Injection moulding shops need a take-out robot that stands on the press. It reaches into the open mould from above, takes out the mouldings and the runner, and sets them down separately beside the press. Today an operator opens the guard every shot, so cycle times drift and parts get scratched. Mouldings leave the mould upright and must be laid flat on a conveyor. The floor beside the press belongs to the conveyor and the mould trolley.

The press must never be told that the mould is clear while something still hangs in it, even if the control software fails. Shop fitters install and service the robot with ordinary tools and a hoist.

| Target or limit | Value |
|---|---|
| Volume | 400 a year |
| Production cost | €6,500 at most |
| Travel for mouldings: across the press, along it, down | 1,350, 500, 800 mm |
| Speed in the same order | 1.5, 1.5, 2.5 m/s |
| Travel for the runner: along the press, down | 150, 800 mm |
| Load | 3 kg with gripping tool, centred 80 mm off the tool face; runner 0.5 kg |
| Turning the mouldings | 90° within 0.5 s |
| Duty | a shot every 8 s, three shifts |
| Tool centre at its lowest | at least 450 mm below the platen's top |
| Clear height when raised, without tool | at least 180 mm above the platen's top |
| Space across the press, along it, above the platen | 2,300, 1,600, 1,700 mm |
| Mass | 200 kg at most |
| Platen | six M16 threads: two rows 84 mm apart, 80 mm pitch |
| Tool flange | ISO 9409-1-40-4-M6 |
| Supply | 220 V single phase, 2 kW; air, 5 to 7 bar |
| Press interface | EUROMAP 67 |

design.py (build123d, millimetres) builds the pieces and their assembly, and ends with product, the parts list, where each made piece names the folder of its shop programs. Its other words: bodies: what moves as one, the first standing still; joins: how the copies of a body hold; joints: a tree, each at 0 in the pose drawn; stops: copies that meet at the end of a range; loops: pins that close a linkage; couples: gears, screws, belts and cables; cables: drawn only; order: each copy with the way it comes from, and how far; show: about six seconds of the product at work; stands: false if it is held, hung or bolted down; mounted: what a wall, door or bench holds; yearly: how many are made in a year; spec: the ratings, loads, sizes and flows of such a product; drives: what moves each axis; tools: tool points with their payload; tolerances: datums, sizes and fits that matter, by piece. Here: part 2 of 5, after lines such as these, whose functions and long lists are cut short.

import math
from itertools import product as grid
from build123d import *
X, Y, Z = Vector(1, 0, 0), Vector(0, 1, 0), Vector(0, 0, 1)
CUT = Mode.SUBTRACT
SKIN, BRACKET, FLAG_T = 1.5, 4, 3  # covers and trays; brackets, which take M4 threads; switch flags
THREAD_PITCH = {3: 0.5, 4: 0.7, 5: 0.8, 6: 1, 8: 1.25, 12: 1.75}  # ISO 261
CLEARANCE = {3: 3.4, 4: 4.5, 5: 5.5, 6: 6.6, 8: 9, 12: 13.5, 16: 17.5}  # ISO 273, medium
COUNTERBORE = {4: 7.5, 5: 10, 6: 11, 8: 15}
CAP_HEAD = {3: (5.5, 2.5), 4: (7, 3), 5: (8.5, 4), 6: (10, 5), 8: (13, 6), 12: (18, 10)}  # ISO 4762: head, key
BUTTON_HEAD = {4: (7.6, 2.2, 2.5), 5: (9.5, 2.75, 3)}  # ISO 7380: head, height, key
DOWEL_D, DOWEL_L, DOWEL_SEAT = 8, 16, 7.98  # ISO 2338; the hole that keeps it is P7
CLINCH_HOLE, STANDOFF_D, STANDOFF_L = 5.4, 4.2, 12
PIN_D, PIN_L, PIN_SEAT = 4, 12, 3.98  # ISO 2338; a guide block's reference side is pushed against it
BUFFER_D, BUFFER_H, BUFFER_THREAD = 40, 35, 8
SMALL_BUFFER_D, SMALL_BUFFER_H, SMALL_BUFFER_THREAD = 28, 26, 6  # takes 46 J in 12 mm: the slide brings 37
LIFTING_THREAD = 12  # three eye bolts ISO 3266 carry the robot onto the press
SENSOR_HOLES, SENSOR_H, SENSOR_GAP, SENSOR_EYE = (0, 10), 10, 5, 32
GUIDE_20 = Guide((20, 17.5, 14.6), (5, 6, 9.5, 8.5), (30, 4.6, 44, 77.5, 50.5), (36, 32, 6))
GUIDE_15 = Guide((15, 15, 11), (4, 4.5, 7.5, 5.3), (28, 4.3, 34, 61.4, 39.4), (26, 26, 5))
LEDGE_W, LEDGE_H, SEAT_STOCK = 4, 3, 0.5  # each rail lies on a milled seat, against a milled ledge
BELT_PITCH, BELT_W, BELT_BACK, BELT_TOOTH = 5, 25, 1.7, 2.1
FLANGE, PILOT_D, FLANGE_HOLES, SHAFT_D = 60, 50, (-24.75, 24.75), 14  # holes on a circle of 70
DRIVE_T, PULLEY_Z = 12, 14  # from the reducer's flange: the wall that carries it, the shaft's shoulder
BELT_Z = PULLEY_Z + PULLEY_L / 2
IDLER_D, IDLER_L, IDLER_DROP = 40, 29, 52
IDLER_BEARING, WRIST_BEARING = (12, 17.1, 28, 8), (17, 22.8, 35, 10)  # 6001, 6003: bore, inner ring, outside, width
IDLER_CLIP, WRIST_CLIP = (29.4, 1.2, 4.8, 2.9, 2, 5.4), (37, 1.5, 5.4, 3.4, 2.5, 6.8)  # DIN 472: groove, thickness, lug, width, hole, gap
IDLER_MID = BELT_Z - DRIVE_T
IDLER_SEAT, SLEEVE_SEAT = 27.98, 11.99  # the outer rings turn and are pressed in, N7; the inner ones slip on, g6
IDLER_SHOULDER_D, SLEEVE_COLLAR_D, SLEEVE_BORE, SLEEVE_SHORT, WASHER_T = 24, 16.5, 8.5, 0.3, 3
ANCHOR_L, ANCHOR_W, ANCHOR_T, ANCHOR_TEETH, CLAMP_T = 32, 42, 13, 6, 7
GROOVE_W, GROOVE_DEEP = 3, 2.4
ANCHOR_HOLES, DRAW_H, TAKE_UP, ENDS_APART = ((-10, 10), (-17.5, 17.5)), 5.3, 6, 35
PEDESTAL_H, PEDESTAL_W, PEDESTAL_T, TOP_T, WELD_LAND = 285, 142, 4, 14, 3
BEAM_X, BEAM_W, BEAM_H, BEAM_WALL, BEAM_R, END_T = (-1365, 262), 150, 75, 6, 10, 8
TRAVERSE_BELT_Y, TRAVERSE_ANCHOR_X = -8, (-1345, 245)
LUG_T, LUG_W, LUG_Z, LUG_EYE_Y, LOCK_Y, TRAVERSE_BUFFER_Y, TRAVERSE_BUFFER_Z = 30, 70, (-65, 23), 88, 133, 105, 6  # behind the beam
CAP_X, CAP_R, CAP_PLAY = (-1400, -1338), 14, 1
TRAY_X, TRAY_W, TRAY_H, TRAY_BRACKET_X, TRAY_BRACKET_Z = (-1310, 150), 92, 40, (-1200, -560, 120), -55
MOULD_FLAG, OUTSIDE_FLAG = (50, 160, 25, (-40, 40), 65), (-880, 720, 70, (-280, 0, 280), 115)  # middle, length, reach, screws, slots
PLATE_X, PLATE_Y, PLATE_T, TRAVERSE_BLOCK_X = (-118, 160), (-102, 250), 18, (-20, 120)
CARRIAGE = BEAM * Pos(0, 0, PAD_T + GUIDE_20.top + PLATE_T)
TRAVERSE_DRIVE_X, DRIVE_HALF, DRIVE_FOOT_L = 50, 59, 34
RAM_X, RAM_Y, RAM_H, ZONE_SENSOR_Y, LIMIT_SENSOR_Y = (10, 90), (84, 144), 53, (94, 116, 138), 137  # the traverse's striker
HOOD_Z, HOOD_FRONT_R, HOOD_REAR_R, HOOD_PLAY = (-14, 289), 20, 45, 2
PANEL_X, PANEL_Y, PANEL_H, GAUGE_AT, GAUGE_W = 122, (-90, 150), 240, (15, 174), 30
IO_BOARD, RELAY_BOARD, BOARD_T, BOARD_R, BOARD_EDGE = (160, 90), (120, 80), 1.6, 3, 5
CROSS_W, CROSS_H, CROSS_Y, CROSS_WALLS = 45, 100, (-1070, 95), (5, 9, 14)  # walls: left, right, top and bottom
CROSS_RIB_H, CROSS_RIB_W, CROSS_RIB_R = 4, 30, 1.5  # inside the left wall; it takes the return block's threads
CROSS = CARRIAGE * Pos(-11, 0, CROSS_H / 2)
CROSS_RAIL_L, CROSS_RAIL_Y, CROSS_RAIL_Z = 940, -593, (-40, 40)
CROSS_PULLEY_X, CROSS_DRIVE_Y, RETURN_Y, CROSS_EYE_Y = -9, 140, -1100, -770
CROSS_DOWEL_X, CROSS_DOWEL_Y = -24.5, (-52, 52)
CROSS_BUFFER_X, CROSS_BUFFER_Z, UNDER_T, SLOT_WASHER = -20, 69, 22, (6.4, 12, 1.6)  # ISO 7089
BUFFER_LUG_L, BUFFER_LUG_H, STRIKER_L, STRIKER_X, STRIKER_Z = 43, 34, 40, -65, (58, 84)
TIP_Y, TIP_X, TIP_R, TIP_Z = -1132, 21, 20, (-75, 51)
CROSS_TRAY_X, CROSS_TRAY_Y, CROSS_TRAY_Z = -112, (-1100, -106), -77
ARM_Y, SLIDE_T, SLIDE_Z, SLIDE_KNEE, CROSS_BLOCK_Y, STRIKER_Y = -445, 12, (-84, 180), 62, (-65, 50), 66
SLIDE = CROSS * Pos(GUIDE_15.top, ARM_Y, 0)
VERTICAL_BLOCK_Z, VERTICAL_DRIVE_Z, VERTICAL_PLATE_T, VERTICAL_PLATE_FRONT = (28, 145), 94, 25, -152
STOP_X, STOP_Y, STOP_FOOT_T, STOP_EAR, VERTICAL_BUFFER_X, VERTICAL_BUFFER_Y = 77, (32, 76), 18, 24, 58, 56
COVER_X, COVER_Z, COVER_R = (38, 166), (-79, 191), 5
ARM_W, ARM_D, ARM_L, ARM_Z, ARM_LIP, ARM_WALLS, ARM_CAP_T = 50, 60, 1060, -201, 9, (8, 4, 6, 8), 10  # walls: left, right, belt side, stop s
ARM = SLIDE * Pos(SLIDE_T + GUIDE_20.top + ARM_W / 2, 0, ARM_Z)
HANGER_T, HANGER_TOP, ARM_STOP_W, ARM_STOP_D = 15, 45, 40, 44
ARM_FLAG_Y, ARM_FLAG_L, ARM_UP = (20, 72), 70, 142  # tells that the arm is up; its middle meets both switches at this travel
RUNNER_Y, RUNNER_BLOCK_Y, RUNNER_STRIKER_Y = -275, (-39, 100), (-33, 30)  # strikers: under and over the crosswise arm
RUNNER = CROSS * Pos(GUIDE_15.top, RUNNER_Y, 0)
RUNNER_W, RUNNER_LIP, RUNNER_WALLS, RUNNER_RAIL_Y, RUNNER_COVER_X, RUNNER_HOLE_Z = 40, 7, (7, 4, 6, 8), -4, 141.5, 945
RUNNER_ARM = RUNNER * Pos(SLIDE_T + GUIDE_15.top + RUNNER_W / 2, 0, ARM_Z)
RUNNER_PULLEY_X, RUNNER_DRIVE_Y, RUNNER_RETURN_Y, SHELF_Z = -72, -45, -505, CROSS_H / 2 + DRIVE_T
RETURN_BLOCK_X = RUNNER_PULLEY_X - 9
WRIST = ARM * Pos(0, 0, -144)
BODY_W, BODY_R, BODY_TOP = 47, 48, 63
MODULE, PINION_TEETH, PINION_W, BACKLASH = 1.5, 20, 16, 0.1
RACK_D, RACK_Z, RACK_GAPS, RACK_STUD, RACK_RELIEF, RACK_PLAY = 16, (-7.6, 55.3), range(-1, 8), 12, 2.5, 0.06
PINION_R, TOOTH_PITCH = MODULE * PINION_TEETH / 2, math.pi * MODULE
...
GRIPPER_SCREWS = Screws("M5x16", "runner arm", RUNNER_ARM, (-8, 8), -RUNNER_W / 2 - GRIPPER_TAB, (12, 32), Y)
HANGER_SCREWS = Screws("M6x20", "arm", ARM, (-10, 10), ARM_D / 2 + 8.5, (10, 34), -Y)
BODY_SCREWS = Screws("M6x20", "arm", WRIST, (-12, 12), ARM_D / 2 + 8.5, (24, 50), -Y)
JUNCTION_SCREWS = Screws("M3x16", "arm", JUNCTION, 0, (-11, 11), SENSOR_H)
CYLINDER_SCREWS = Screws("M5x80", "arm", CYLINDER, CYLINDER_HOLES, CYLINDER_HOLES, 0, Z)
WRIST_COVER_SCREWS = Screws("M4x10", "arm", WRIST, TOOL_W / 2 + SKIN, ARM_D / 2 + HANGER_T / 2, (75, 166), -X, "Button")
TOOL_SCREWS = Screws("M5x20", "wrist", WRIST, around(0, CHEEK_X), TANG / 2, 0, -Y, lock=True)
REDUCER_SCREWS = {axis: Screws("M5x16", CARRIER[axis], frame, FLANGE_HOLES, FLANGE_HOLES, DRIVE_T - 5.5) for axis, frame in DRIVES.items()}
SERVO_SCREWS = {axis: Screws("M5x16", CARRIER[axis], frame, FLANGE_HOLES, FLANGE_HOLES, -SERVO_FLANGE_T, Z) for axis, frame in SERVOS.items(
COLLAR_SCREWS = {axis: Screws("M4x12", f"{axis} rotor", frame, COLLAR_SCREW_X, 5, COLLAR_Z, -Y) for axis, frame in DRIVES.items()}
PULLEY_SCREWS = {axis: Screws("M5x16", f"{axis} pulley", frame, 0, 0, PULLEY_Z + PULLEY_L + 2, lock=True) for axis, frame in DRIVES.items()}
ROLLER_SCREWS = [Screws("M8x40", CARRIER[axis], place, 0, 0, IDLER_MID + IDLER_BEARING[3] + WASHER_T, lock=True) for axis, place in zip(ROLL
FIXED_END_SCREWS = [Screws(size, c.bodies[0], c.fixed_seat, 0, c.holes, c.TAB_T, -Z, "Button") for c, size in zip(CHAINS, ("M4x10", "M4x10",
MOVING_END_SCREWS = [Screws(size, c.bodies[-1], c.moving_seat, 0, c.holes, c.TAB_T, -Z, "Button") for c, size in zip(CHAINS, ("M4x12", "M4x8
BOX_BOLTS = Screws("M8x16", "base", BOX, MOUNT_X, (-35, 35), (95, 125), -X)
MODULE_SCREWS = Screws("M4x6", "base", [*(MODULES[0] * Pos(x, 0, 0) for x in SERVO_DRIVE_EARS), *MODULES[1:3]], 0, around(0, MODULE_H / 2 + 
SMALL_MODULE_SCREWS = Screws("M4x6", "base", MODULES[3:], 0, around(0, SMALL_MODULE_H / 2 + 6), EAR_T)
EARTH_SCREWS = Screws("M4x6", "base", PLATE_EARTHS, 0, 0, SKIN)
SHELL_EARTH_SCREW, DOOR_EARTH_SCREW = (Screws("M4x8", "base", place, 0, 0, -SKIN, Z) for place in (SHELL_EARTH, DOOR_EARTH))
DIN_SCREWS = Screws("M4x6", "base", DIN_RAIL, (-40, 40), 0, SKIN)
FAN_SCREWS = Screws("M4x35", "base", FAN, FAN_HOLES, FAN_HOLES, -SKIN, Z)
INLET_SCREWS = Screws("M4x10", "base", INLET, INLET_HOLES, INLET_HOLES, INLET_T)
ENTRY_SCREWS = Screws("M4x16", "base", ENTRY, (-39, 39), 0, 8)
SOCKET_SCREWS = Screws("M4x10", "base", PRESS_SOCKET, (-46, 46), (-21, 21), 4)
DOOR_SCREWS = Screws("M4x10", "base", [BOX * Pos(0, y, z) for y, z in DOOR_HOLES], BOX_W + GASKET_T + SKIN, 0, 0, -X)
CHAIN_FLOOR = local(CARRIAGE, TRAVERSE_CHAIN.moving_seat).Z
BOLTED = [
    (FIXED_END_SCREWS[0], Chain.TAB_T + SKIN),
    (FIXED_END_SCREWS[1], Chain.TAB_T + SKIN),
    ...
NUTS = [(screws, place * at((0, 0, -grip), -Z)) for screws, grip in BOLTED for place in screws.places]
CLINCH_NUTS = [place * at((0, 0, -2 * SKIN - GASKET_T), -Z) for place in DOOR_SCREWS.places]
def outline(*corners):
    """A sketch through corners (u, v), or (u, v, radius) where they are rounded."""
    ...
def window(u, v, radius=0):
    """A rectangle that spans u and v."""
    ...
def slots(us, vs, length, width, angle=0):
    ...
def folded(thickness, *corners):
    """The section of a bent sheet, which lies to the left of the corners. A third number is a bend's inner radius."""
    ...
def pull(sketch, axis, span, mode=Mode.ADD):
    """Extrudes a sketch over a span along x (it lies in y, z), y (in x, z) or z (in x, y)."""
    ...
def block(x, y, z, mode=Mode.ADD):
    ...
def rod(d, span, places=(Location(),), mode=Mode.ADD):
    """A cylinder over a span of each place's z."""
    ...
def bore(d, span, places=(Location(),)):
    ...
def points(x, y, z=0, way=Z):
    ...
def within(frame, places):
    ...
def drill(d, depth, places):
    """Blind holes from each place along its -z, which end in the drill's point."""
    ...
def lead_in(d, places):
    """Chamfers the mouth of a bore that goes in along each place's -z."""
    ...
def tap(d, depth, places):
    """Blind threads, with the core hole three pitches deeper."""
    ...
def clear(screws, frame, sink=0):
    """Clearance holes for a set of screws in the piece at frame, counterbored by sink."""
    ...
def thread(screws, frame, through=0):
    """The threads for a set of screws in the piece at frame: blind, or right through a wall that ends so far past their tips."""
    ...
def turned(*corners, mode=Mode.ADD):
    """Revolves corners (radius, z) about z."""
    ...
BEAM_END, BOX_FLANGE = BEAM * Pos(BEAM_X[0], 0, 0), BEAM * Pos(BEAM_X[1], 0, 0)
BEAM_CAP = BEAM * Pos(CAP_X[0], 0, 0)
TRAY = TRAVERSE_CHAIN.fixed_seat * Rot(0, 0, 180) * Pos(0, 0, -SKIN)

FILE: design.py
def make_beam_end():
    """Shuts the tube; its ear takes the belt's draw screw."""
    half, (a, b) = BEAM_W / 2 - WELD_LAND, around(TRAVERSE_BELT_Y, 16)
    low, high, r = WELD_LAND - BEAM_H, -WELD_LAND, BEAM_R - WELD_LAND
    with BuildPart() as end:
        pull(outline((-half, low, r), (half, low, r), (half, high, r), (b, high, 3), (b, 16, 5), (a, 16, 5), (a, high, 3), (-half, high, r)), "x", (-END_T, 0))
        clear(DRAW_SCREWS["traverse"], BEAM_END)
    return end.part


def make_box_flange():
    with BuildPart() as flange:
        pull(window(around(0, BEAM_W / 2 - WELD_LAND), (WELD_LAND - BEAM_H, -WELD_LAND), BEAM_R - WELD_LAND), "x", (0, END_T))
        thread(BOX_BOLTS, BOX_FLANGE, through=1)
    return flange.part


def make_stop_lug():
    """Welded to the beam's rear wall. It takes a buffer and an eye bolt.

    For transport an M8 x 200 stud in the striker runs through it, with a nut on each side, and holds the carriage clear of the eye bolt."""
    across = around(0, LUG_T / 2)
    with BuildPart() as lug:
        block(across, (BEAM_W / 2, BEAM_W / 2 + LUG_W), LUG_Z)
        bore(BUFFER_THREAD, across, points(0, TRAVERSE_BUFFER_Y, TRAVERSE_BUFFER_Z, X))
        bore(CLEARANCE[8], across, points(0, LOCK_Y, TRAVERSE_BUFFER_Z, X))
        tap(LIFTING_THREAD, 24, points(0, LUG_EYE_Y, LUG_Z[1]))
    return lug.part


def make_beam_cap():
    """Screwed to the beam's front wall, and clear of the rear one."""
    front, rear, length = -BEAM_W / 2 - SKIN, BEAM_W / 2 + CAP_PLAY + SKIN, CAP_X[1] - CAP_X[0]
    with BuildPart() as cap:
        pull(folded(SKIN, (length, rear), (0, rear, CAP_R), (0, front, CAP_R), (length, front)), "z", (-BEAM_H, 0))
        clear(CAP_SCREWS, BEAM_CAP)
    return cap.part


def make_beam_cap_lid():
    half, length = BEAM_W / 2, BEAM_X[0] - END_T - 1 - CAP_X[0]
    with BuildPart() as lid:
        pull(outline((length, half + CAP_PLAY), (SKIN, half + CAP_PLAY, CAP_R), (SKIN, -half, CAP_R), (length, -half)), "z", (-SKIN, 0))
    return lid.part


def make_traverse_tray():
    half = TRAY_W / 2
    with BuildPart() as tray:
        pull(folded(SKIN, (-half, TRAY_H), (-half, 0), (half, 0), (half, TRAY_H)), "x", [x - TRAY.position.X for x in TRAY_X])
        clear(FIXED_END_SCREWS[0], TRAY)
    return tray.part


def make_tray_bracket():
    tray = local(TRAY_BRACKETS[0], TRAY)
    with BuildPart() as bracket:
        pull(folded(BRACKET, (0, 15), (0, tray.Z - BRACKET), (tray.Y + TRAY_W / 2, tray.Z - BRACKET)), "x", (-27, 27))
        clear(TRAY_SCREWS, TRAY_BRACKETS[0])
    return bracket.part


def switch_flag(middle, length, reach, screws, slot):
    under = local(FLAGS[0], SENSORS["zone"]).Z - SENSOR_H - SENSOR_GAP - FLAG_T
    with BuildPart() as flag:
        pull(folded(FLAG_T, (0, 8), (0, under), (reach, under)), "x", around(0, length / 2))
        pull(slots(screws, 0, slot, CLEARANCE[4]), "y", (0, FLAG_T), CUT)
    return flag.part


def make_mould_flag():
    return switch_flag(*MOULD_FLAG)


def make_outside_flag():
    return switch_flag(*OUTSIDE_FLAG)


# ---------------------------------------------------------------- belt ends and idlers


def toothed_block(length=ANCHOR_L, teeth=ANCHOR_TEETH):
    block(around(0, length / 2), around(0, ANCHOR_W / 2), (0, ANCHOR_T))
    grooves = [BELT_PITCH * (k - (teeth - 1) / 2) for k in range(teeth)]
    pull(slots(grooves, 0, BELT_W + GROOVE_W, GROOVE_W, 90), "z", (ANCHOR_T - GROOVE_DEEP, ANCHOR_T), CUT)


def take_up_slots(high):
    pull(slots(0, ANCHOR_HOLES[1], CLEARANCE[4] + TAKE_UP, CLEARANCE[4]), "z", (0, high), CUT)


def make_belt_anchor():
    with BuildPart() as anchor:
        toothed_block()
        bore(CLEARANCE[4], (0, ANCHOR_T), points(*ANCHOR_HOLES))
        bore(CLEARANCE[6], around(0, ANCHOR_L / 2), points(0, 0, DRAW_H, X))  # for the draw screw, where a belt's two ends meet
    return anchor.part


def make_belt_tensioner():
    """The draw screw pulls it along its slots, then two screws clamp it down."""
    with BuildPart() as tensioner:
        toothed_block()
        bore(4, (0, ANCHOR_T), points(*ANCHOR_HOLES))
        take_up_slots(ANCHOR_T)
        tap(6, 22, points(-ANCHOR_L / 2, 0, DRAW_H, -X))
    return tensioner.part


def make_belt_comb():
    """Takes both ends of the crosswise belt."""
    with BuildPart() as comb:
        toothed_block(ANCHOR_L + ENDS_APART, 2 * ANCHOR_TEETH + 1)
        thread(BRIDGE_CLAMP_SCREWS, COMB, through=5)
    return comb.part


def make_belt_clamp():
    with BuildPart() as clamp:
        block(around(0, ANCHOR_L / 2), around(0, ANCHOR_W / 2), (0, CLAMP_T))
        block(around(0, ANCHOR_L / 2), around(0, BELT_W / 2 + 0.5), (0, BELT_BACK), CUT)
        bore(CLEARANCE[4], (0, CLAMP_T), points(*ANCHOR_HOLES))
        take_up_slots(CLAMP_T)
    return clamp.part


IDLER_Z, IDLER_SEAT_Z = around(IDLER_MID, IDLER_L / 2), around(IDLER_MID, IDLER_BEARING[3])


def idler_bore():
    """Two bearings go in from one end, against a shoulder, and a circlip follows them."""
    (low, high), (shoulder, clip) = IDLER_Z, IDLER_SEAT_Z
    seat = IDLER_SEAT / 2
    turned((0, low), (IDLER_SHOULDER_D / 2, low), (IDLER_SHOULDER_D / 2, shoulder), (seat, shoulder), (seat, high - 0.5), (seat + 0.5, high), (0, high), mode=CUT)
    bore(IDLER_CLIP[0], (clip, clip + IDLER_CLIP[1] + 0.1))


def make_idler():
    with BuildPart() as idler:
        rod(IDLER_D, IDLER_Z)
        chamfer(idler.edges().filter_by(GeomType.CIRCLE), 0.5)
        idler_bore()
    return idler.part


def make_idler_sleeve():
    """A little shorter than its two bearings, so that the screw clamps their inner rings."""
    shoulder, top, r = IDLER_SEAT_Z[0], IDLER_SEAT_Z[1] - SLEEVE_SHORT, SLEEVE_SEAT / 2
    with BuildPart() as sleeve:
        turned((0, 0), (SLEEVE_COLLAR_D / 2, 0), (SLEEVE_COLLAR_D / 2, shoulder), (r, shoulder), (r, top - 0.5), (r - 0.5, top), (0, top))
        bore(SLEEVE_BORE, (0, top))
    return sleeve.part


def reducer_seat(axis, frame):
    """The pilot bore and screw holes for a 60 mm reducer flange."""
    bore(PILOT_D, (0, DRIVE_T), within(frame, [DRIVES[axis]]))
    lead_in(PILOT_D, within(frame, [DRIVES[axis] * Rot(180, 0, 0)]))
    clear(REDUCER_SCREWS[axis], frame, sink=6)


# ---------------------------------------------------------------- carriage

CHAIN_Y = around(TRAVERSE_CHAIN.frame.position.Y, TRAVERSE_CHAIN.width / 2 + 4)
PANEL_WINDOW = (-36, -4), (178, 202), 8  # leads pass to the board
HOOD_X, HOOD_Y = (PLATE_X[0] - HOOD_PLAY, PLATE_X[1]), (PLATE_Y[0] - HOOD_PLAY - SKIN, PLATE_Y[1] + SKIN)  # it lies on the plate's right and rear edges


def make_carriage_plate():
    span, (left, right), (front, rear) = (-PLATE_T, 0), PLATE_X, PLATE_Y
    with BuildPart() as plate:
        pull(outline((left, front, 3), (right, front, 3), (right, rear, 3), (left, rear, 3), (left, CHAIN_Y[1]), (-90, CHAIN_Y[1], 9), (-90, CHAIN_Y[0], 9), (left, CHAIN_Y[0])), "z", span)
        pull(window((left - 20, 12), CHAIN_Y, 9), "z", (CHAIN_FLOOR, 0), CUT)  # the chain's end lies in here
        pull(window(around(TRAVERSE_DRIVE_X, 69), (-28, 24), 9), "z", span, CUT)  # the idlers hang through
        pull(window((35, 135), (147, 225), 15), "z", span, CUT)  # the switches' leads come up here
        clear(TRAVERSE_BLOCK_SCREWS, CARRIAGE, sink=7)
        for screws in (CROSS_BOLTS, RAM_SCREWS):
            clear(screws, CARRIAGE, sink=9)
        clear(MOVING_END_SCREWS[0], CARRIAGE)
        bore(DOWEL_SEAT, (-PLATE_T, DOWEL_L), within(CARRIAGE, CROSS_DOWELS))
        thread(DRIVE_FOOT_SCREWS, CARRIAGE, through=6)
        for screws in (PANEL_SCREWS, SENSOR_SCREWS["far_limit"], SENSOR_SCREWS["near_limit"], *HOOD_SCREWS):
            thread(screws, CARRIAGE)
    return plate.part


def make_traverse_striker():
    """Hangs under the carriage plate and meets the buffers squarely."""
    with BuildPart() as striker:
        block(RAM_X, RAM_Y, (-PLATE_T - RAM_H, -PLATE_T))
        tap(8, 16, points(RAM_X[1], LOCK_Y, local(CARRIAGE, BUFFERS[1]).Z, X))  # for the transport lock
        for screws in (RAM_SCREWS, SENSOR_SCREWS["zone"], SENSOR_SCREWS["outside"], SENSOR_SCREWS["outside_2"]):
            thread(screws, CARRIAGE)
    return striker.part


def make_traverse_drive_bracket():
    """Stands on two feet, and carries the idlers down through the carriage plate."""
    deck, head, low = -local(CARRIAGE, TRAVERSE_DRIVE).Z, 35, -IDLER_DROP - 24
    shoulder = deck + DRIVE_T
    with BuildPart() as bracket:
        pull(outline((-DRIVE_HALF, low, 3), (DRIVE_HALF, low, 3), (DRIVE_HALF, shoulder), (head, shoulder, 9), (head, head, 5), (-head, head, 5), (-head, shoulder, 9), (-DRIVE_HALF, shoulder)), "z", (0, DRIVE_T))
        for x in ((-DRIVE_HALF, -FLANGE / 2 - 2), (FLANGE / 2 + 2, DRIVE_HALF)):
            block(x, (deck, shoulder), (-DRIVE_FOOT_L, 0))
        reducer_seat("traverse", TRAVERSE_DRIVE)
        clear(DRIVE_FOOT_SCREWS, TRAVERSE_DRIVE)
        for screws in ROLLER_SCREWS[:2]:
            thread(screws, TRAVERSE_DRIVE, through=1)
    return bracket.part


def make_valve_panel():
    with BuildPart() as panel:
        pull(folded(BRACKET, (PANEL_X, PANEL_H), (PANEL_X, 0), (PLATE_X[1] - 6, 0)), "y", PANEL_Y)
        pull(window(*PANEL_WINDOW), "x", (PANEL_X, PANEL_X + BRACKET), CUT)
        clear(PANEL_SCREWS, CARRIAGE)
        clear(GAUGE_SCREWS, CARRIAGE)
        bore(STANDOFF_D, (0, BRACKET), within(CARRIAGE, STANDOFFS[:4]))
        bore(7, (-BRACKET, 0), within(CARRIAGE, [GAUGE]))  # the vacuum switch's tube
        for screws in (MANIFOLD_SCREWS, EJECTOR_SCREWS):
            thread(screws, CARRIAGE, through=1)
    return panel.part


def make_hood():
    (front, rear), (low, top), left = HOOD_Y, HOOD_Z, HOOD_X[0]
    chain, arch = around(RUNNER_CROSSWISE_CHAIN.frame.position.X, RUNNER_CROSSWISE_CHAIN.width / 2 + 4), local(CARRIAGE, RUNNER_CROSSWISE_CHAIN.places[-1]).Z + 16
    with BuildPart() as hood:
        pull(folded(SKIN, (rear, low), (rear, top, HOOD_REAR_R), (front, top, HOOD_FRONT_R), (front, low)), "x", HOOD_X)
        pull(outline((left, low), (chain[1], low), (chain[1], arch, 6), (chain[0], arch, 6), (chain[0], CROSS_H + 4, 6), (left, CROSS_H + 4)), "y", (front, front + SKIN), CUT)  # arm, belts and cables leave here
        clear(HOOD_SCREWS[1], CARRIAGE)
    return hood.part


def hood_side():
    (front, rear), (low, top) = HOOD_Y, HOOD_Z
    return outline((rear, low), (rear, top, HOOD_REAR_R + SKIN), (front, top, HOOD_FRONT_R + SKIN), (front, low))


def make_hood_left():
    span = (HOOD_X[0] - SKIN, HOOD_X[0])
    with BuildPart() as side:
        pull(hood_side(), "x", span)
        pull(window(CHAIN_Y, (HOOD_Z[0] - 10, 20), 4), "x", span, CUT)
    return side.part


def make_hood_right():
    span = (PLATE_X[1], PLATE_X[1] + SKIN)
    with BuildPart() as side:
        pull(hood_side(), "x", span)
        pull(slots((157, 189, 221), range(47, 112, 9), 22, 4.5), "x", span, CUT)  # vents
        pull(window(*(around(v, GAUGE_W / 2 + 1) for v in GAUGE_AT), 2), "x", span, CUT)  # the vacuum switch shows here
        clear(HOOD_SCREWS[0], CARRIAGE)
    return side.part


def board(size):
    with BuildPart() as bare:
        pull(window(*(around(0, side / 2) for side in size), BOARD_R), "z", (0, BOARD_T))
        bore(3.2, (0, BOARD_T), points(*board_holes(size)))
    return bare.part


def make_io_board():
    return board(IO_BOARD)


def make_relay_board():
    return board(RELAY_BOARD)


# ---------------------------------------------------------------- crosswise arm

TIP = CROSS * Pos(0, CROSS_Y[0], 0)
CROSS_LEDGE_Z = CROSS_RAIL_Z[1] - GUIDE_15.width / 2


def crosswise_section(stock=0):
    """As extruded, it has stock on the rails' seats and ledges."""
    (left, right, flange), half, ledge = CROSS_WALLS, CROSS_H / 2, CROSS_LEDGE_Z
    upper = (0, ledge - LEDGE_W), (LEDGE_H, ledge - LEDGE_W), (LEDGE_H, ledge + stock), (stock, ledge + stock), (stock, half), (-CROSS_W, half, 2)
    wall, rib = left - CROSS_W, CROSS_RIB_W / 2
    hollow = (-right, half - flange, 3), (wall, half - flange, 3), (wall, rib, CROSS_RIB_R), (wall + CROSS_RIB_H, rib, CROSS_RIB_R)
    return [outline(*corners, *((x, -z, *radius) for x, z, *radius in corners[::-1])) for corners in (upper, hollow)]


def make_crosswise_arm():
    """An extrusion; the belt's return run lies in its hollow."""
    outside, hollow = crosswise_section()
    with BuildPart() as arm:
        pull(outside, "y", CROSS_Y)
        pull(hollow, "y", CROSS_Y, CUT)
        for screws in (CROSS_BOLTS, CROSS_DRIVE_SCREWS, SHELF_SCREWS, RETURN_SCREWS, RETURN_BLOCK_SCREWS, LUG_SCREWS, CROSS_TRAY_SCREWS, TIP_SCREWS):
            thread(screws, CROSS, through=6)
        for screws in (CROSS_RAIL_SCREWS, SENSOR_SCREWS["crosswise"]):
            thread(screws, CROSS)
        bore(LIFTING_THREAD, (CROSS_H / 2 - CROSS_WALLS[2], CROSS_H / 2), points(CROSS_DOWEL_X, CROSS_EYE_Y))
        bore(DOWEL_D, (0, DOWEL_L + CROSS_WALLS[2]), within(CROSS, CROSS_DOWELS))
    return arm.part


def make_crosswise_drive_bracket():
    top, end, nose = CROSS_H / 2, CROSS_Y[1], CROSS_DRIVE_Y + 35
    low = BELT_Z - DRIVE_T
    with BuildPart() as bracket:
        pull(outline((15, top), (end, top), (end, low), (nose, low), (nose, BELT_Z), (end + DRIVE_T, BELT_Z), (end + DRIVE_T, top + DRIVE_T), (15, top + DRIVE_T)), "x", (-CROSS_W, CROSS_PULLEY_X + 35))
        pull(outline((0, 0), (40, 0), (40, end - 8), (0, end - 8, 11)), "z", (top, top + DRIVE_T), CUT)
        reducer_seat("crosswise", CROSS)
        clear(CROSS_DRIVE_SCREWS, CROSS)
    return bracket.part


def make_return_bracket():
    """Slides on its slots under the arm's tip; a jack screw pushes it out to tension the belt."""
    under, nose, heel = -CROSS_H / 2, RETURN_Y - CROSS_Y[0] - 22, 50
    with BuildPart() as bracket:
        pull(outline((nose, under - UNDER_T), (heel, under - UNDER_T), (heel, under), (-5, under), (-5, -IDLER_MID), (nose, -IDLER_MID)), "x", (-38, 2))
        for seat in (place.position for place in within(TIP, RETURN_SCREWS)):
            pull(slots(seat.X, seat.Y, CLEARANCE[6] + 6, CLEARANCE[6], 90), "z", (under - UNDER_T, under), CUT)
        thread(ROLLER_SCREWS[-2], TIP)
        bore(COUNTERBORE[6], (-6, 40), within(TIP, JACK_SCREW))
        thread(JACK_SCREW, TIP, through=1)
    return bracket.part


def buffer_thread(d, frame, places):
    tap(d, 2 * d + 2 * THREAD_PITCH[d], within(frame, places))


def make_buffer_lug():
    with BuildPart() as lug:
        block(around(0, SMALL_BUFFER_D / 2), (0, BUFFER_LUG_L), (0, BUFFER_LUG_H))
        bore(CLEARANCE[6], (-BUFFER_LUG_H, 0), within(BUFFER_LUGS[0], LUG_SCREWS)[:2])
        buffer_thread(SMALL_BUFFER_THREAD, BUFFER_LUGS[0], SMALL_BUFFERS[:1])
    return lug.part


def make_runner_shelf():
    """Carries the runner slide's drive on the left, and its chain on the right."""
    left, (front, rear) = RUNNER_PULLEY_X - 34, around(RUNNER_DRIVE_Y, 36)
    chain = around(local(CROSS, RUNNER_CROSSWISE_CHAIN.frame).X, RUNNER_CROSSWISE_CHAIN.width / 2 + 1)
    with BuildPart() as shelf:
        pull(outline((left, front, 5), (chain[1], front, 5), (chain[1], 75, 5), (chain[0], 75, 5), (chain[0], rear, 9), (left, rear, 5)), "z", (CROSS_H / 2, SHELF_Z))
        reducer_seat("runner crosswise", CROSS)
        clear(SHELF_SCREWS, CROSS, sink=7)
        thread(FIXED_END_SCREWS[3], CROSS, through=6)
    return shelf.part


def make_return_block():
    top = RUNNER_BELT_Z - IDLER_MID
    with BuildPart() as bracket:
        block((RETURN_BLOCK_X, -CROSS_W), around(RUNNER_RETURN_Y, 35), (top - 31, top))
        clear(RETURN_BLOCK_SCREWS, CROSS)
        thread(ROLLER_SCREWS[-1], CROSS)
    return bracket.part


def make_crosswise_tray():
    with BuildPart() as tray:
        pull(folded(SKIN, (CROSS_TRAY_X, CROSS_TRAY_Z + 14), (CROSS_TRAY_X, CROSS_TRAY_Z), (-CROSS_W, CROSS_TRAY_Z), (-CROSS_W, -24)), "y", CROSS_TRAY_Y)
        block((-CROSS_W - 4.5, 0), (CROSS_TRAY_Y[0], CROSS_Y[0] + 6), (CROSS_TRAY_Z, 0), CUT)  # room for the tip cap
        clear(CROSS_TRAY_SCREWS, CROSS)
        clear(FIXED_END_SCREWS[1], CROSS)
    return tray.part


def make_tip_cap():
    left, nose = -CROSS_W - SKIN, TIP_Y - CROSS_Y[0]
    with BuildPart() as cap:
        pull(folded(SKIN, (left, 26), (left, nose, TIP_R), (TIP_X, nose, TIP_R), (TIP_X, 0)), "z", TIP_Z)
        block((left, -CROSS_W), (0, 26), (TIP_Z[0], -20), CUT)  # clear of the tray
        pull(slots(-19, 15, 40, 5, 90), "y", (nose, nose + SKIN), CUT)  # the belt's tracking is seen through here
        clear(TIP_SCREWS, TIP)
    return cap.part


def make_tip_cap_lid():
    nose = TIP_Y - CROSS_Y[0] + SKIN
    with BuildPart() as lid:
        pull(outline((-CROSS_W, -0.5), (-CROSS_W, nose, TIP_R), (TIP_X - SKIN, nose, TIP_R), (TIP_X - SKIN, -0.5)), "z", (0, SKIN))
    return lid.part


# ---------------------------------------------------------------- slide

VERTICAL_AXIS_Y = ON_DRIVE_PLATE.position.Y
REDUCER_ROOM = FLANGE / 2 + 2
SLIDE_NECK = VERTICAL_AXIS_Y + REDUCER_ROOM + 2


def slide_holes(axis, frame, pins, *sunk):
    for screws in (VERTICAL_BLOCK_SCREWS[axis], *sunk):
        clear(screws, frame, sink=7)
    clear(STOP_SCREWS[axis], frame)
    thread(VERTICAL_PLATE_SCREWS[axis], frame, through=2)
    bore(PIN_SEAT, (-SLIDE_T, PIN_L), within(frame, pins))


def make_slide_plate():
    (low, top), front, heel, rear = SLIDE_Z, CROSS_BLOCK_Y[0] - 23, STRIKER_Y + STRIKER_L / 2, STOP_Y[1]
    with BuildPart() as plate:
        pull(outline((front, -SLIDE_KNEE, 5), (20, -SLIDE_KNEE, 11), (40, low, 5), (heel, low, 5), (heel, -50, 5), (rear, -30, 11), (rear, top, 5), (-30, top, 5), (-30, 130, 11), (SLIDE_NECK, 130, 5), (SLIDE_NECK, SLIDE_KNEE + 2, 9), (front, SLIDE_KNEE - 8, 5)), "x", (0, SLIDE_T))
        slide_holes("vertical", SLIDE, PINS[:2], CROSS_BLOCK_SCREWS, BRIDGE_SCREWS, STRIKER_SCREWS[0])
        thread(CHAIN_BRACKET_SCREWS, SLIDE, through=5)
    return plate.part

def make_runner_plate():
    (low, top), front, neck, rear = SLIDE_Z, RUNNER_SHIFT - STOP_Y[1], -SLIDE_NECK - RUNNER_SHIFT, RUNNER_BLOCK_Y[1] + 22
    with BuildPart() as plate:
        pull(outline((front + 8, low, 5), (-8, low, 5), (12, -SLIDE_KNEE, 11), (rear, -SLIDE_KNEE, 5), (rear, SLIDE_KNEE, 5), (neck, SLIDE_KNEE, 9), (neck, 130, 5), (24, 130, 11), (24, top, 5), (front, top, 5), (front, -30, 5), (front + 8, -46, 11)), "x", (0, SLIDE_T))
        slide_holes("runner vertical", RUNNER, PINS[2:], RUNNER_BLOCK_SCREWS, STRIKER_SCREWS[1])
    return plate.part


def make_belt_bridge():
    """Presses both ends of the crosswise belt into the comb; the slide's blocks pass over and under it."""
    half = (34, -22), (34, -10, 4.5), (45, -10), (45, 10), (34, 10, 4.5), (34, 22)
    with BuildPart() as bridge:
        pull(outline(*half, *((-y, -z, *radius) for y, z, *radius in half)), "x", (-BRIDGE_T, 0))
        block((-BRIDGE_T, BELT_BACK - BRIDGE_T), (-45, 45), around(0, BELT_W / 2 + 0.5), CUT)
        clear(BRIDGE_CLAMP_SCREWS, SLIDE, sink=7)
        thread(BRIDGE_SCREWS, SLIDE, through=4)
    return bridge.part


def make_striker():
    """One shape for three places: one of them carries a buffer, and one the belt bracket."""
    with BuildPart() as striker:
        block((STRIKER_X, 0), around(0, STRIKER_L / 2), (-STRIKER_Z[1], -STRIKER_Z[0]))
        thread(STRIKER_SCREWS[0], STRIKERS[0])
        thread(BELT_BRACKET_SCREWS, STRIKERS[2])
        buffer_thread(SMALL_BUFFER_THREAD, STRIKERS[1], SMALL_BUFFERS[3:])
    return striker.part


def make_belt_bracket():
    """Reaches over the crosswise arm and down into the runner belt's loop."""
    top, low = STRIKER_Z[1] + BRACKET, RUNNER_BELT_Z - ANCHOR_W / 2 - 2
    with BuildPart() as bracket:
        pull(folded(BRACKET, (GUIDE_15.top - 18, top), (RUNNER_CLAMP_X, top), (RUNNER_CLAMP_X, low)), "y", around(RUNNER_CLAMP_Y, 35))
        clear(BELT_BRACKET_SCREWS, CROSS)
        for screws in (ANCHOR_SCREWS, HOLD_DOWN_SCREWS):
            thread(screws["runner crosswise"], CROSS, through=1)
    return bracket.part


def make_vertical_drive_plate():
    with BuildPart() as plate:
        pull(window((VERTICAL_PLATE_FRONT, -ARM_D / 2 - 2), around(VERTICAL_DRIVE_Z, VERTICAL_PLATE_HALF), 3), "x", (SLIDE_T, SLIDE_T + VERTICAL_PLATE_T))
        pull(window((VERTICAL_PLATE_FRONT - 20, VERTICAL_AXIS_Y + REDUCER_ROOM), around(VERTICAL_DRIVE_Z, REDUCER_ROOM), 7), "x", (SLIDE_T, SLIDE_T + VERTICAL_PLATE_T - DRIVE_T), CUT)
        reducer_seat("vertical", SLIDE)
        clear(VERTICAL_PLATE_SCREWS["vertical"], SLIDE, sink=11)
        for screws in (*ROLLER_SCREWS[2:4], SUPPORT_SCREWS["vertical"]):
            thread(screws, SLIDE)
        thread(MOVING_END_SCREWS[3], DRIVE_SEATS["runner vertical"])  # the runner slide's chain ends on it
    return plate.part


def make_stop_block():
    """Carries both vertical buffers; the upper one catches the arm if the belt breaks."""
    (low, top), foot = STOP_Z, SLIDE_T + STOP_FOOT_T
    with BuildPart() as stop:
        pull(outline((SLIDE_T, low - STOP_EAR), (foot, low - STOP_EAR), (foot, low, 7), (STOP_X, low), (STOP_X, top), (foot, top, 7), (foot, top + STOP_EAR), (SLIDE_T, top + STOP_EAR)), "y", STOP_Y)
        buffer_thread(BUFFER_THREAD, SLIDE, BUFFERS[2:4])
        thread(STOP_SCREWS["vertical"], SLIDE, through=1)
        for screws in (COVER_REAR_SCREWS, SENSOR_SCREWS["vertical"], SENSOR_SCREWS["vertical_2"]):
            thread(screws, SLIDE)
    return stop.part


def make_crosswise_chain_bracket():
    seat = local(SLIDE, CROSSWISE_CHAIN.moving_seat)
    with BuildPart() as bracket:
        pull(folded(BRACKET, (0, 88), (0, seat.Z), (seat.X - 30, seat.Z)), "y", (28, 70))
        clear(CHAIN_BRACKET_SCREWS, SLIDE)
        thread(MOVING_END_SCREWS[1], SLIDE, through=1)
    return bracket.part


def make_vertical_chain_support():
    left, right = around(local(SLIDE, VERTICAL_CHAIN.frame).X, VERTICAL_CHAIN.width / 2 + 1)
    top, over = COVER_Z[1], VERTICAL_DRIVE_Z + 38
    with BuildPart() as support:
        pull(outline((SLIDE_T + 2, 32, 3), (right, 32, 3), (right, top + 42, 3), (left, top + 42, 3), (left, top), (-12, top, 3), (-12, over, 3), (COVER_X[0], over, 3), (COVER_X[0], 56, 3), (SLIDE_T + 2, 56, 3)), "y", (VERTICAL_PLATE_FRONT - BRACKET, VERTICAL_PLATE_FRONT))
        clear(SUPPORT_SCREWS["vertical"], SLIDE)
        for screws in (COVER_FRONT_SCREWS, FIXED_END_SCREWS[2]):
            thread(screws, SLIDE, through=1)
    return support.part


def make_runner_chain_support():
    left, right = around(local(RUNNER, RUNNER_VERTICAL_CHAIN.frame).X, RUNNER_VERTICAL_CHAIN.width / 2 + 1)
    top, shoulder = COVER_Z[1] + 42, 156  # the other chain passes over its shoulder
    with BuildPart() as support:
        pull(outline((SLIDE_T + 2, 32, 3), (right, 32, 3), (right, top, 3), (left, top, 3), (left, shoulder, 3), (SLIDE_T + 2, shoulder, 3)), "y", (RUNNER_REAR, RUNNER_REAR + BRACKET))
        clear(SUPPORT_SCREWS["runner vertical"], RUNNER)
        for screws in (RUNNER_COVER_SCREWS, FIXED_END_SCREWS[4]):
            thread(screws, RUNNER, through=1)
    return support.part


def make_runner_cover():
    rear = RUNNER_REAR + BRACKET + SKIN
    with BuildPart() as cover:
        pull(folded(SKIN, (RUNNER_COVER_X, 25), (RUNNER_COVER_X, rear, COVER_R), (55, rear)), "z", COVER_Z)
        clear(RUNNER_COVER_SCREWS, RUNNER)
    return cover.part


def make_slide_cover():
    (left, right), front, rear = COVER_X, VERTICAL_PLATE_FRONT - BRACKET - SKIN, STOP_Y[1] + SKIN
    with BuildPart() as cover:
        pull(folded(SKIN, (15, front), (right, front, COVER_R), (right, rear, COVER_R), (left + 5, rear)), "z", COVER_Z)
        block((15, left), (front, front + SKIN), (30, COVER_Z[1]), CUT)
        for span in ((COVER_Z[0], STOP_Z[0] + 4), (STOP_Z[1] - 4, COVER_Z[1])):
            block((left, STOP_X + 11), (rear - SKIN, rear), span, CUT)  # room for the buffers to bulge, and for the switches' leads
        clear(COVER_FRONT_SCREWS, SLIDE)
        clear(COVER_REAR_SCREWS, SLIDE)
    return cover.part


# ---------------------------------------------------------------- vertical arm

ARM_TOP, RUNNER_TOP = ARM * Pos(0, 0, ARM_L), RUNNER_ARM * Pos(0, 0, ARM_L)
ARM_BRACKET = ARM * Pos(ARM_W / 2, 0, local(ARM, VERTICAL_CHAIN.moving_seat).Z)
RUNNER_BRACKET = RUNNER_ARM * Pos(RUNNER_W / 2, 0, local(RUNNER_ARM, RUNNER_VERTICAL_CHAIN.moving_seat).Z)
TUBE_WINDOW, RUNNER_WINDOW = ((-19, 16), (535, 600), 8), ((-7, 9), (545, 600), 7)


def tube_section(width, depth, lip, walls, rail, side, stock):
    """The lip on the belt's side takes the belt ends' screws. The rail spans two y; its ledge lies at the second, with stock as extruded."""
    (left, right, belt, stop), w, d, (free, held) = walls, width / 2, depth / 2, rail
    seat = [(-w, held + LEDGE_W), (-w - LEDGE_H, held + LEDGE_W), (-w - LEDGE_H, held - stock), (-w - stock, held - stock), *[(-w - stock, free), (-w, free)] * (stock > 0)]
    outside = (-w - lip, -d, 1), (w, -d, 2), (w, d, 2), (-w, d, 2), *seat, (-w, belt - d, 1), (-w - lip, belt - d, 1)
    return outline(*[(x, -side * y, *radius) for x, y, *radius in outside][::-side]), window((left - w, w - right), sorted((side * (d - belt), side * (stop - d))), 3)


def arm_section(stock=0):
    return tube_section(ARM_W, ARM_D, ARM_LIP, ARM_WALLS, around(0, GUIDE_20.width / 2), -1, stock)


def runner_section(stock=0):
    return tube_section(RUNNER_W, RUNNER_W, RUNNER_LIP, RUNNER_WALLS, around(-RUNNER_RAIL_Y, GUIDE_15.width / 2), 1, stock)


def arm_tube(axis, frame, section, opening, *others):
    """An extrusion; tubes and leads run down its hollow."""
    outside, hollow = section
    pull(outside, "z", (0, ARM_L))
    pull(hollow, "z", (0, ARM_L), CUT)
    pull(window(*opening), "x", (0, ARM_W / 2), CUT)
    for screws in (VERTICAL_RAIL_SCREWS[axis], ANCHOR_SCREWS[axis], HOLD_DOWN_SCREWS[axis], *ARM_STOP_SCREWS[axis], *others):
        thread(screws, frame, through=2)
    for screws in (ARM_CAP_SCREWS, ARM_BRACKET_SCREWS, ARM_FLAG_SCREWS):
        thread(screws[axis], frame)


def make_vertical_arm():
    with BuildPart() as arm:
        arm_tube("vertical", ARM, arm_section(), TUBE_WINDOW, CLIP_SCREWS, HANGER_SCREWS)
    return arm.part


def make_runner_arm():
    with BuildPart() as arm:
        arm_tube("runner vertical", RUNNER_ARM, runner_section(), RUNNER_WINDOW, GRIPPER_SCREWS)
        bore(CLEARANCE[6], (0, RUNNER_W / 2), points(0, 0, RUNNER_HOLE_Z, -Y))
    return arm.part


def arm_cap(axis, frame, x, y):
    """Its nose takes the belt's draw screw."""
    with BuildPart() as cap:
        pull(window(x, y, 4), "z", (0, ARM_CAP_T))
        clear(ARM_CAP_SCREWS[axis], frame)
        clear(DRAW_SCREWS[axis], frame)
    return cap.part


def make_arm_cap():
    return arm_cap("vertical", ARM_TOP, (-ARM_W / 2 - 3, ARM_W / 2 + 1), (-ARM_D / 2 - 16, ARM_D / 2 + 1))


def make_runner_cap():
    return arm_cap("runner vertical", RUNNER_TOP, around(0, RUNNER_W / 2 + 2), (-RUNNER_W / 2 - 2, RUNNER_W / 2 + 14))


def make_arm_stop():
    """Lands on a buffer; its four screws carry that in shear."""
    with BuildPart() as stop:
        block(around(0, ARM_STOP_W / 2), (0, ARM_STOP_D), around(0, ARM_STOP_W / 2))
        clear(ARM_STOP_SCREWS["vertical"][0], ARM_STOPS["vertical"][0], sink=ARM_STOP_D)
    return stop.part


def make_arm_flag():
    """Steel, for the two inductive switches on the stop block; it passes their faces sideways."""
    with BuildPart() as flag:
        pull(window(ARM_FLAG_Y, around(0, ARM_FLAG_L / 2), 3), "x", (0, FLAG_T))
        clear(ARM_FLAG_SCREWS["vertical"], ARM_FLAGS["vertical"])
    return flag.part


def make_arm_chain_bracket():
    seat = local(ARM_BRACKET, VERTICAL_CHAIN.moving_seat)
    with BuildPart() as bracket:
        pull(folded(BRACKET, (0, 32), (0, seat.Y - BRACKET), (seat.X + 28, seat.Y - BRACKET)), "z", (-22, 20))
        clear(ARM_BRACKET_SCREWS["vertical"], ARM_BRACKET)
        thread(MOVING_END_SCREWS[2], ARM_BRACKET, through=1)
    return bracket.part


def make_runner_chain_bracket():
    seat = local(RUNNER_BRACKET, RUNNER_VERTICAL_CHAIN.moving_seat)
    with BuildPart() as bracket:
        pull(folded(BRACKET, (seat.X + 15, seat.Y + BRACKET), (0, seat.Y + BRACKET), (0, -22)), "z", (-22, 20))
        clear(ARM_BRACKET_SCREWS["runner vertical"], RUNNER_BRACKET)
        thread(MOVING_END_SCREWS[4], RUNNER_BRACKET, through=1)
    return bracket.part


# ---------------------------------------------------------------- wrist

PIVOT = at((0, 0, 0), X, -Y)  # a piece that is turned about z lies along the wrist's axis
RACK = WRIST * Pos(0, RACK_Y, 0)


def make_wrist_hanger():
    half, (ear, shoulder), top, notch = TOOL_W / 2, HANGER_EAR, local(WRIST, ARM).Z + HANGER_TOP, 19
    with BuildPart() as hanger:
        pull(outline((-ear, HANGER_FOOT, 2), (ear, HANGER_FOOT, 2), (ear, shoulder, 2), (notch, shoulder, 5), (notch, 62, 5), (half, 62, 2), (half, top, 3), (-half, top, 3), (-half, 44, 6), (-ear, 38, 2)), "y", (ARM_D / 2, ARM_D / 2 + HANGER_T))
        clear(HANGER_SCREWS, WRIST, sink=7)
        clear(BODY_SCREWS, WRIST, sink=7)
        bore(ABSORBER_D, (0, ABSORBER_L), within(WRIST, ABSORBERS))
        for use, (x, _) in TOOL_AIR.items():  # vacuum and gripper air come out at the side, toward the tool
            inlet, outlet = within(WRIST, ELBOWS[use])
            tap(5, 5.5, [inlet, outlet])
            drill(4.2, 11, [inlet])
            bore(3.5, (-half - x, 0), [outlet])
        for screws in (WRIST_COVER_SCREWS, JUNCTION_SCREWS):
            thread(screws, WRIST)
    return hanger.part


def make_wrist_body():
    """A circlip behind each bearing locates the shaft. The rack is meshed by a mark on its first gap, and the cylinder settles on it before its screws are tightened."""
    clip = SHOULDER_X + WRIST_BEARING[3]
    with BuildPart() as body:
        pull(outline((-BODY_R, BODY_TOP), (-BODY_R, -BODY_R, BODY_R), (ARM_D / 2, -BODY_R), (ARM_D / 2, BODY_TOP)), "x", around(0, BODY_W / 2))
        bore(BODY_SEAT, around(0, BODY_W / 2), [PIVOT])
        for side in (X, -X):
            lead_in(BODY_SEAT, [at(side * BODY_W / 2, side)])
            bore(WRIST_CLIP[0], (clip, clip + WRIST_CLIP[1] + 0.1), [at((0, 0, 0), side)])
        bore(RACK_D, (-BODY_R, BODY_TOP), points(0, RACK_Y))
        thread(CYLINDER_SCREWS, WRIST)
        thread(BODY_SCREWS, WRIST)
    return body.part


def pinion_teeth():
    pressure = math.radians(20)
    base, root, tip = PINION_R * math.cos(pressure), PINION_R - 1.25 * MODULE, PINION_R + MODULE

    def half(r):
        roll = math.acos(min(base / r, 1))
        return (TOOTH_PITCH / 2 - BACKLASH) / (2 * PINION_R) + math.tan(pressure) - pressure - math.tan(roll) + roll

    flank = [(r, half(r)) for r in (root, *(base + (tip - base) * k / 4 for k in range(5)))]
    tooth = [(r, -a) for r, a in flank] + flank[::-1]
    return outline(*((r * math.cos(a + k * math.tau / PINION_TEETH), r * math.sin(a + k * math.tau / PINION_TEETH)) for k in range(PINION_TEETH) for r, a in tooth))


def make_pinion_shaft():
    """The tool holder is screwed against a flat at each end."""
    r, end = SHAFT_SEAT / 2, TOOL_W / 2
    with BuildPart() as shaft:
        rod(2 * r, (-end, end))
        chamfer(shaft.edges().filter_by(GeomType.CIRCLE), 0.5)
        rod(SHOULDER_D, around(0, SHOULDER_X))
        pull(pinion_teeth(), "z", around(0, PINION_W / 2))
        fillet(shaft.edges().filter_by(GeomType.CIRCLE).filter_by(lambda edge: abs(edge.radius - SHOULDER_D / 2) < 0.01).sort_by(Axis.Z)[1:3], SHOULDER_R)
        for side, way in grid((-1, 1), (-1, 1)):
            pull(window((side * TANG / 2, side * 2 * r), (way * (end - FLAT_L), way * (end + r)), FLAT_R), "y", (-r, r), CUT)
        clear(TOOL_SCREWS, WRIST * PIVOT)
    return shaft.part


def make_rack():
    """Round, so that it runs in a reamed bore; its stud screws into the cylinder's rod with thread lock."""
    (low, top), r, line = RACK_Z, (RACK_D - RACK_PLAY) / 2, RACK_D / 2 - MODULE
    slope, half = math.tan(math.radians(20)), TOOTH_PITCH / 4 + BACKLASH / 2
    with BuildPart() as rack:
        turned((0, low), (r - 0.5, low), (r, low + 0.5), (r, top), (3, top), (3, top + RACK_RELIEF), (4, top + RACK_RELIEF), (4, top + RACK_STUD - 1), (3, top + RACK_STUD), (0, top + RACK_STUD))
        for k in RACK_GAPS:
            pull(outline(*((line + depth, k * TOOTH_PITCH + side * (half + depth * slope)) for depth, side in ((-1.25 * MODULE, -1), (-1.25 * MODULE, 1), (MODULE, 1), (MODULE, -1)))), "x", (-r, r), CUT)
    return rack.part


def make_tool_holder():
    half, back = TOOL_W / 2, TOOL_T - TOOL_FACE
    face = at((0, -TOOL_FACE, 0), -Y, X)
    with BuildPart() as holder:
        block((-half, half), (-TOOL_FACE, back), TOOL_Z)
        for x in around(0, CHEEK_X):
            block(around(x, CHEEK_T / 2), (back, -TANG / 2), TOOL_Z)  # its rear edge lands on a shock absorber
        bore(TOOL_PILOT, (-TOOL_T, 0), [face])
        lead_in(TOOL_PILOT, [face])
        bore(TOOL_PIN, (-TOOL_T, 0), [face * Pos(TOOL_CIRCLE / 2, 0)])
        bore(6, (-TOOL_T, 0), [face * Rot(0, 0, angle) * Pos(TOOL_CIRCLE / 2, 0) for angle in range(45, 360, 90)])
        thread(TOOL_SCREWS, WRIST)
    return holder.part


def make_wrist_cover():
    left, right, front = -ARM_W / 2 - ARM_LIP - 1 - SKIN, TOOL_W / 2 + SKIN, WRIST_COVER_BACK - TOOL_FACE
    with BuildPart() as cover:
        pull(folded(SKIN, (left, -34), (left, front), (right, front), (right, ARM_D / 2 + HANGER_T)), "z", WRIST_COVER_Z)
        clear(WRIST_COVER_SCREWS, WRIST)
    return cover.part


# ---------------------------------------------------------------- control box

BOX_LIDS = [BOX * Pos(0, BOX_MID, 0), BOX * Pos(0, BOX_MID, BOX_H) * Rot(180, 0, 0)]


def make_box_shell():
    (front, rear), wall = BOX_Y, (BOX_Y[1] - SKIN, BOX_Y[1])
    with BuildPart() as shell:
        pull(folded(SKIN, (BOX_W, rear - BOX_LIP), (BOX_W, rear), (0, rear, BOX_R), (0, front, BOX_R), (BOX_W, front), (BOX_W, front + BOX_LIP)), "z", (0, BOX_H))
        pull(slots(FAN_AT[0], [FAN_AT[1] + z for z in range(-24, 25, 8)], 58, 5), "y", wall, CUT)  # air out
        pull(window(around(ENTRY_AT[0], 30), around(ENTRY_AT[1], 10), 3), "x", (0, SKIN), CUT)
        pull(window(*(around(middle, side / 2) for middle, side in zip(SOCKET_AT, SOCKET_CUT)), 2), "y", wall, CUT)
        for name, d in PANEL_THREADS.items():
            bore(d + 0.5, (-SKIN, 0), within(BOX, [PANEL[name]]))
        for screws in (BOX_BOLTS, FAN_SCREWS, ENTRY_SCREWS, SOCKET_SCREWS, SHELL_EARTH_SCREW):
            clear(screws, BOX)
        bore(CLINCH_HOLE, (-SKIN, 0), within(BOX, CLINCH_NUTS[:6]))
    return shell.part


def make_box_lid():
    """Roof and floor."""
    half = (BOX_Y[1] - BOX_Y[0]) / 2 - SKIN
    lip = half + SKIN - BOX_LIP - 0.5
    with BuildPart() as lid:
        pull(folded(SKIN, (SKIN, 0), (BOX_W, 0), (BOX_W, BOX_LIP)), "y", (-half, half))
        pull(outline((SKIN, -half, BOX_R), (BOX_W - 4, -half), (BOX_W - 4, -lip), (BOX_W, -lip), (BOX_W, lip), (BOX_W - 4, lip), (BOX_W - 4, half), (SKIN, half, BOX_R)), "z", (0, BOX_LIP), Mode.INTERSECT)
        bore(CLINCH_HOLE, (-SKIN, 0), within(BOX_LIDS[0], CLINCH_NUTS[6:7]))
    return lid.part


GASKET_RIM, GASKET_OPENING = (around(BOX_MID, 171), (4, BOX_H - 4), 3), (around(BOX_MID, 152), (BOX_LIP - 1, BOX_H - BOX_LIP + 1), 3)


def make_door_gasket():
    """Drawn unsqueezed; its holes grip the spacers."""
    span = (BOX_W, BOX_W + FOAM_T)
    with BuildPart() as gasket:
        pull(window(*GASKET_RIM), "x", span)
        pull(window(*GASKET_OPENING), "x", span, CUT)
        bore(SPACER_D, (-DOOR_SCREWS.length, 0), within(BOX, DOOR_SCREWS))
    return gasket.part


def make_box_door():
    span = (BOX_W + GASKET_T, BOX_W + GASKET_T + SKIN)
    with BuildPart() as door:
        pull(window(BOX_Y, (0, BOX_H), 4), "x", span)
        pull(window(*(around(middle, INLET_CUT / 2) for middle in INLET_AT), 3), "x", span, CUT)
        for screws in (DOOR_SCREWS, DOOR_EARTH_SCREW, INLET_SCREWS):
            clear(screws, BOX)
    return door.part


def make_back_plate():
    """Goes in through the door with the switchgear on it, and clamps the box's wall to the beam."""
    front, rear, top = BOX_Y[0] + BOX_LIP + 1, BOX_Y[1] - BOX_LIP - 1, BOX_H - BOX_LIP - 1
    with BuildPart() as plate:
        pull(outline((front, 45, 5), (-56, 45, 5), (-56, 62, 5), (62, 62, 5), (62, 88, 5), (rear, 88, 5), (rear, top, 5), (front, top, 5)), "x", (SKIN, MOUNT_X))
        clear(BOX_BOLTS, BOX)
        bore(STANDOFF_D, (0, BACK_T), within(BOX, STANDOFFS[4:]))
        for screws in (MODULE_SCREWS, SMALL_MODULE_SCREWS, DIN_SCREWS, EARTH_SCREWS):
            thread(screws, BOX, through=2)
    return plate.part


# ---------------------------------------------------------------- bought: fasteners and bearings


def hexagon(flats):
    with BuildSketch() as sketch:
        RegularPolygon(flats / 2, 6, major_radius=False)
    return sketch.sketch

def make_screw(piece):
    like = next(screws for screws in Screws.sets if screws.piece == piece)
    r, length = like.d / 2, like.length
    if like.head == "Cap":
        (head, key), high = CAP_HEAD[like.d], like.d
        crown = (head / 2, 0.9 * high), (head / 2 - 0.1 * high, high)
    else:
        head, high, key = BUTTON_HEAD[like.d]
        crown = (head / 2, 0.15 * high), (0.43 * head, 0.5 * high), (0.25 * head, high)
    with BuildPart() as screw:
        turned((0, -length), (r - 0.4, -length), (r, 0.4 - length), (r, 0), (head / 2, 0), *crown, (0, high))
        pull(hexagon(key), "z", (0.45 * high, high), CUT)
    return screw.part


def make_absorber():
    """Its nose is the stop; the plunger is drawn pushed in."""
    with BuildPart() as absorber:
        rod(ABSORBER_D, (0, ABSORBER_L))
        chamfer(absorber.edges().filter_by(GeomType.CIRCLE), 0.6)
        block((-4, 4), (-0.5, 0.5), (ABSORBER_L - 1, ABSORBER_L), CUT)
    return absorber.part


def make_nut(d, flats, high):
    with BuildPart() as nut:
        pull(hexagon(flats), "z", (0, high))
        bore(d, (0, high))
    return nut.part


def make_clinch_nut():
    with BuildPart() as nut:
        turned((2, -0.9), (CLINCH_HOLE / 2, -0.9), (CLINCH_HOLE / 2, 0), (3.95, 0), (3.95, 2), (2, 2))
    return nut.part


def make_ring(inside, outside, high):
    """Washers, stand-offs and bearing rings."""
    with BuildPart() as ring:
        rod(outside, (0, high))
        bore(inside, (0, high))
    return ring.part


def make_dowel(d, length):
    with BuildPart() as dowel:
        rod(d, (0, length))
        chamfer(dowel.edges().filter_by(GeomType.CIRCLE), d / 10)
    return dowel.part


def make_circlip(groove, thickness, lug, width, hole, gap):
    outer = groove / 2
    reach, across = outer - lug + hole, gap / 2 + hole
    turn = math.asin(across / reach)
    with BuildPart() as clip:
        with BuildSketch() as flat:
            Circle(outer + width)
            with Locations((0, -0.2 * width)):
                Circle(outer - 0.8 * width, mode=CUT)
            with Locations(Rot(0, 0, math.degrees(turn)) * Pos(-gap / 4, -outer)):
                Rectangle(2 * hole + gap / 2, 2 * lug)
            mirror(about=Plane.YZ)
            Circle(outer, mode=Mode.INTERSECT)
            Rectangle(gap, groove, align=(Align.CENTER, Align.MAX), mode=CUT)
            fillet(flat.vertices(), 0.2 * width)
            with Locations(*points(around(0, across), -reach * math.cos(turn))):
                Circle(hole / 2, mode=CUT)
        extrude(amount=thickness)
    return clip.part


def make_grommet(us, vs, radius, wall, lip=1.2):
    """Edge trim round a window in a wall that starts at x = 0."""
    grown = lambda by: window((us[0] - by, us[1] + by), (vs[0] - by, vs[1] + by), radius + by)
    with BuildPart() as grommet:
        pull(grown(0), "x", (0, wall))
        for span in ((-lip, 0), (wall, wall + lip)):
            pull(grown(lip), "x", span)
        pull(grown(-lip), "x", (-lip, wall + lip), CUT)
    return grommet.part


def make_buffer(d, high, stud):
    """A hollow barrel on its screw, which stands two diameters out."""
    r, end = d / 2, 0.38 * d
    with BuildPart() as buffer:
        turned((0, -2 * stud), (stud / 2, -2 * stud), (stud / 2, 0), (end, 0), (r, high / 2, r), (end, high), (0.25 * d, high), (0.25 * d, stud), (0, stud))
    return buffer.part


# ---------------------------------------------------------------- bought: guides and drives


def rail_section(guide, play=0):
    w, n, h = guide.width / 2 + play, guide.waist / 2 + play, guide.high
    side = [(w, -play), (w, 0.45 * h), (n, 0.58 * h), (n, 0.68 * h), (w, 0.8 * h), (w, 0.95 * h + play), (w - 0.05 * h, h + play)]
    return outline(*side, *((-y, z) for y, z in side[::-1]))


def make_rail(guide, length):
    with BuildPart() as rail:
        pull(rail_section(guide), "x", around(0, length / 2))
        with Locations(*points(guide.stations(length), 0, guide.high)):
            CounterBoreHole(guide.hole / 2, guide.head / 2, guide.sink, guide.high)
    return rail.part


def make_block(guide):
    with BuildPart() as runner:
        block(around(0, guide.steel_l / 2), around(0, guide.block_w / 2), (guide.gap, guide.top))
        block(around(0, guide.block_l / 2), around(0, guide.block_w / 2 - 0.6), (guide.gap, guide.top - 1.2))  # end caps with wipers
        pull(rail_section(guide, 0.1), "x", around(0, guide.block_l / 2), CUT)
        bore(guide.screw, (-guide.deep, 0), points(around(0, guide.along / 2), around(0, guide.across / 2), guide.top))
    return runner.part


def square_flange():
    return window(around(0, FLANGE / 2), around(0, FLANGE / 2), 5)
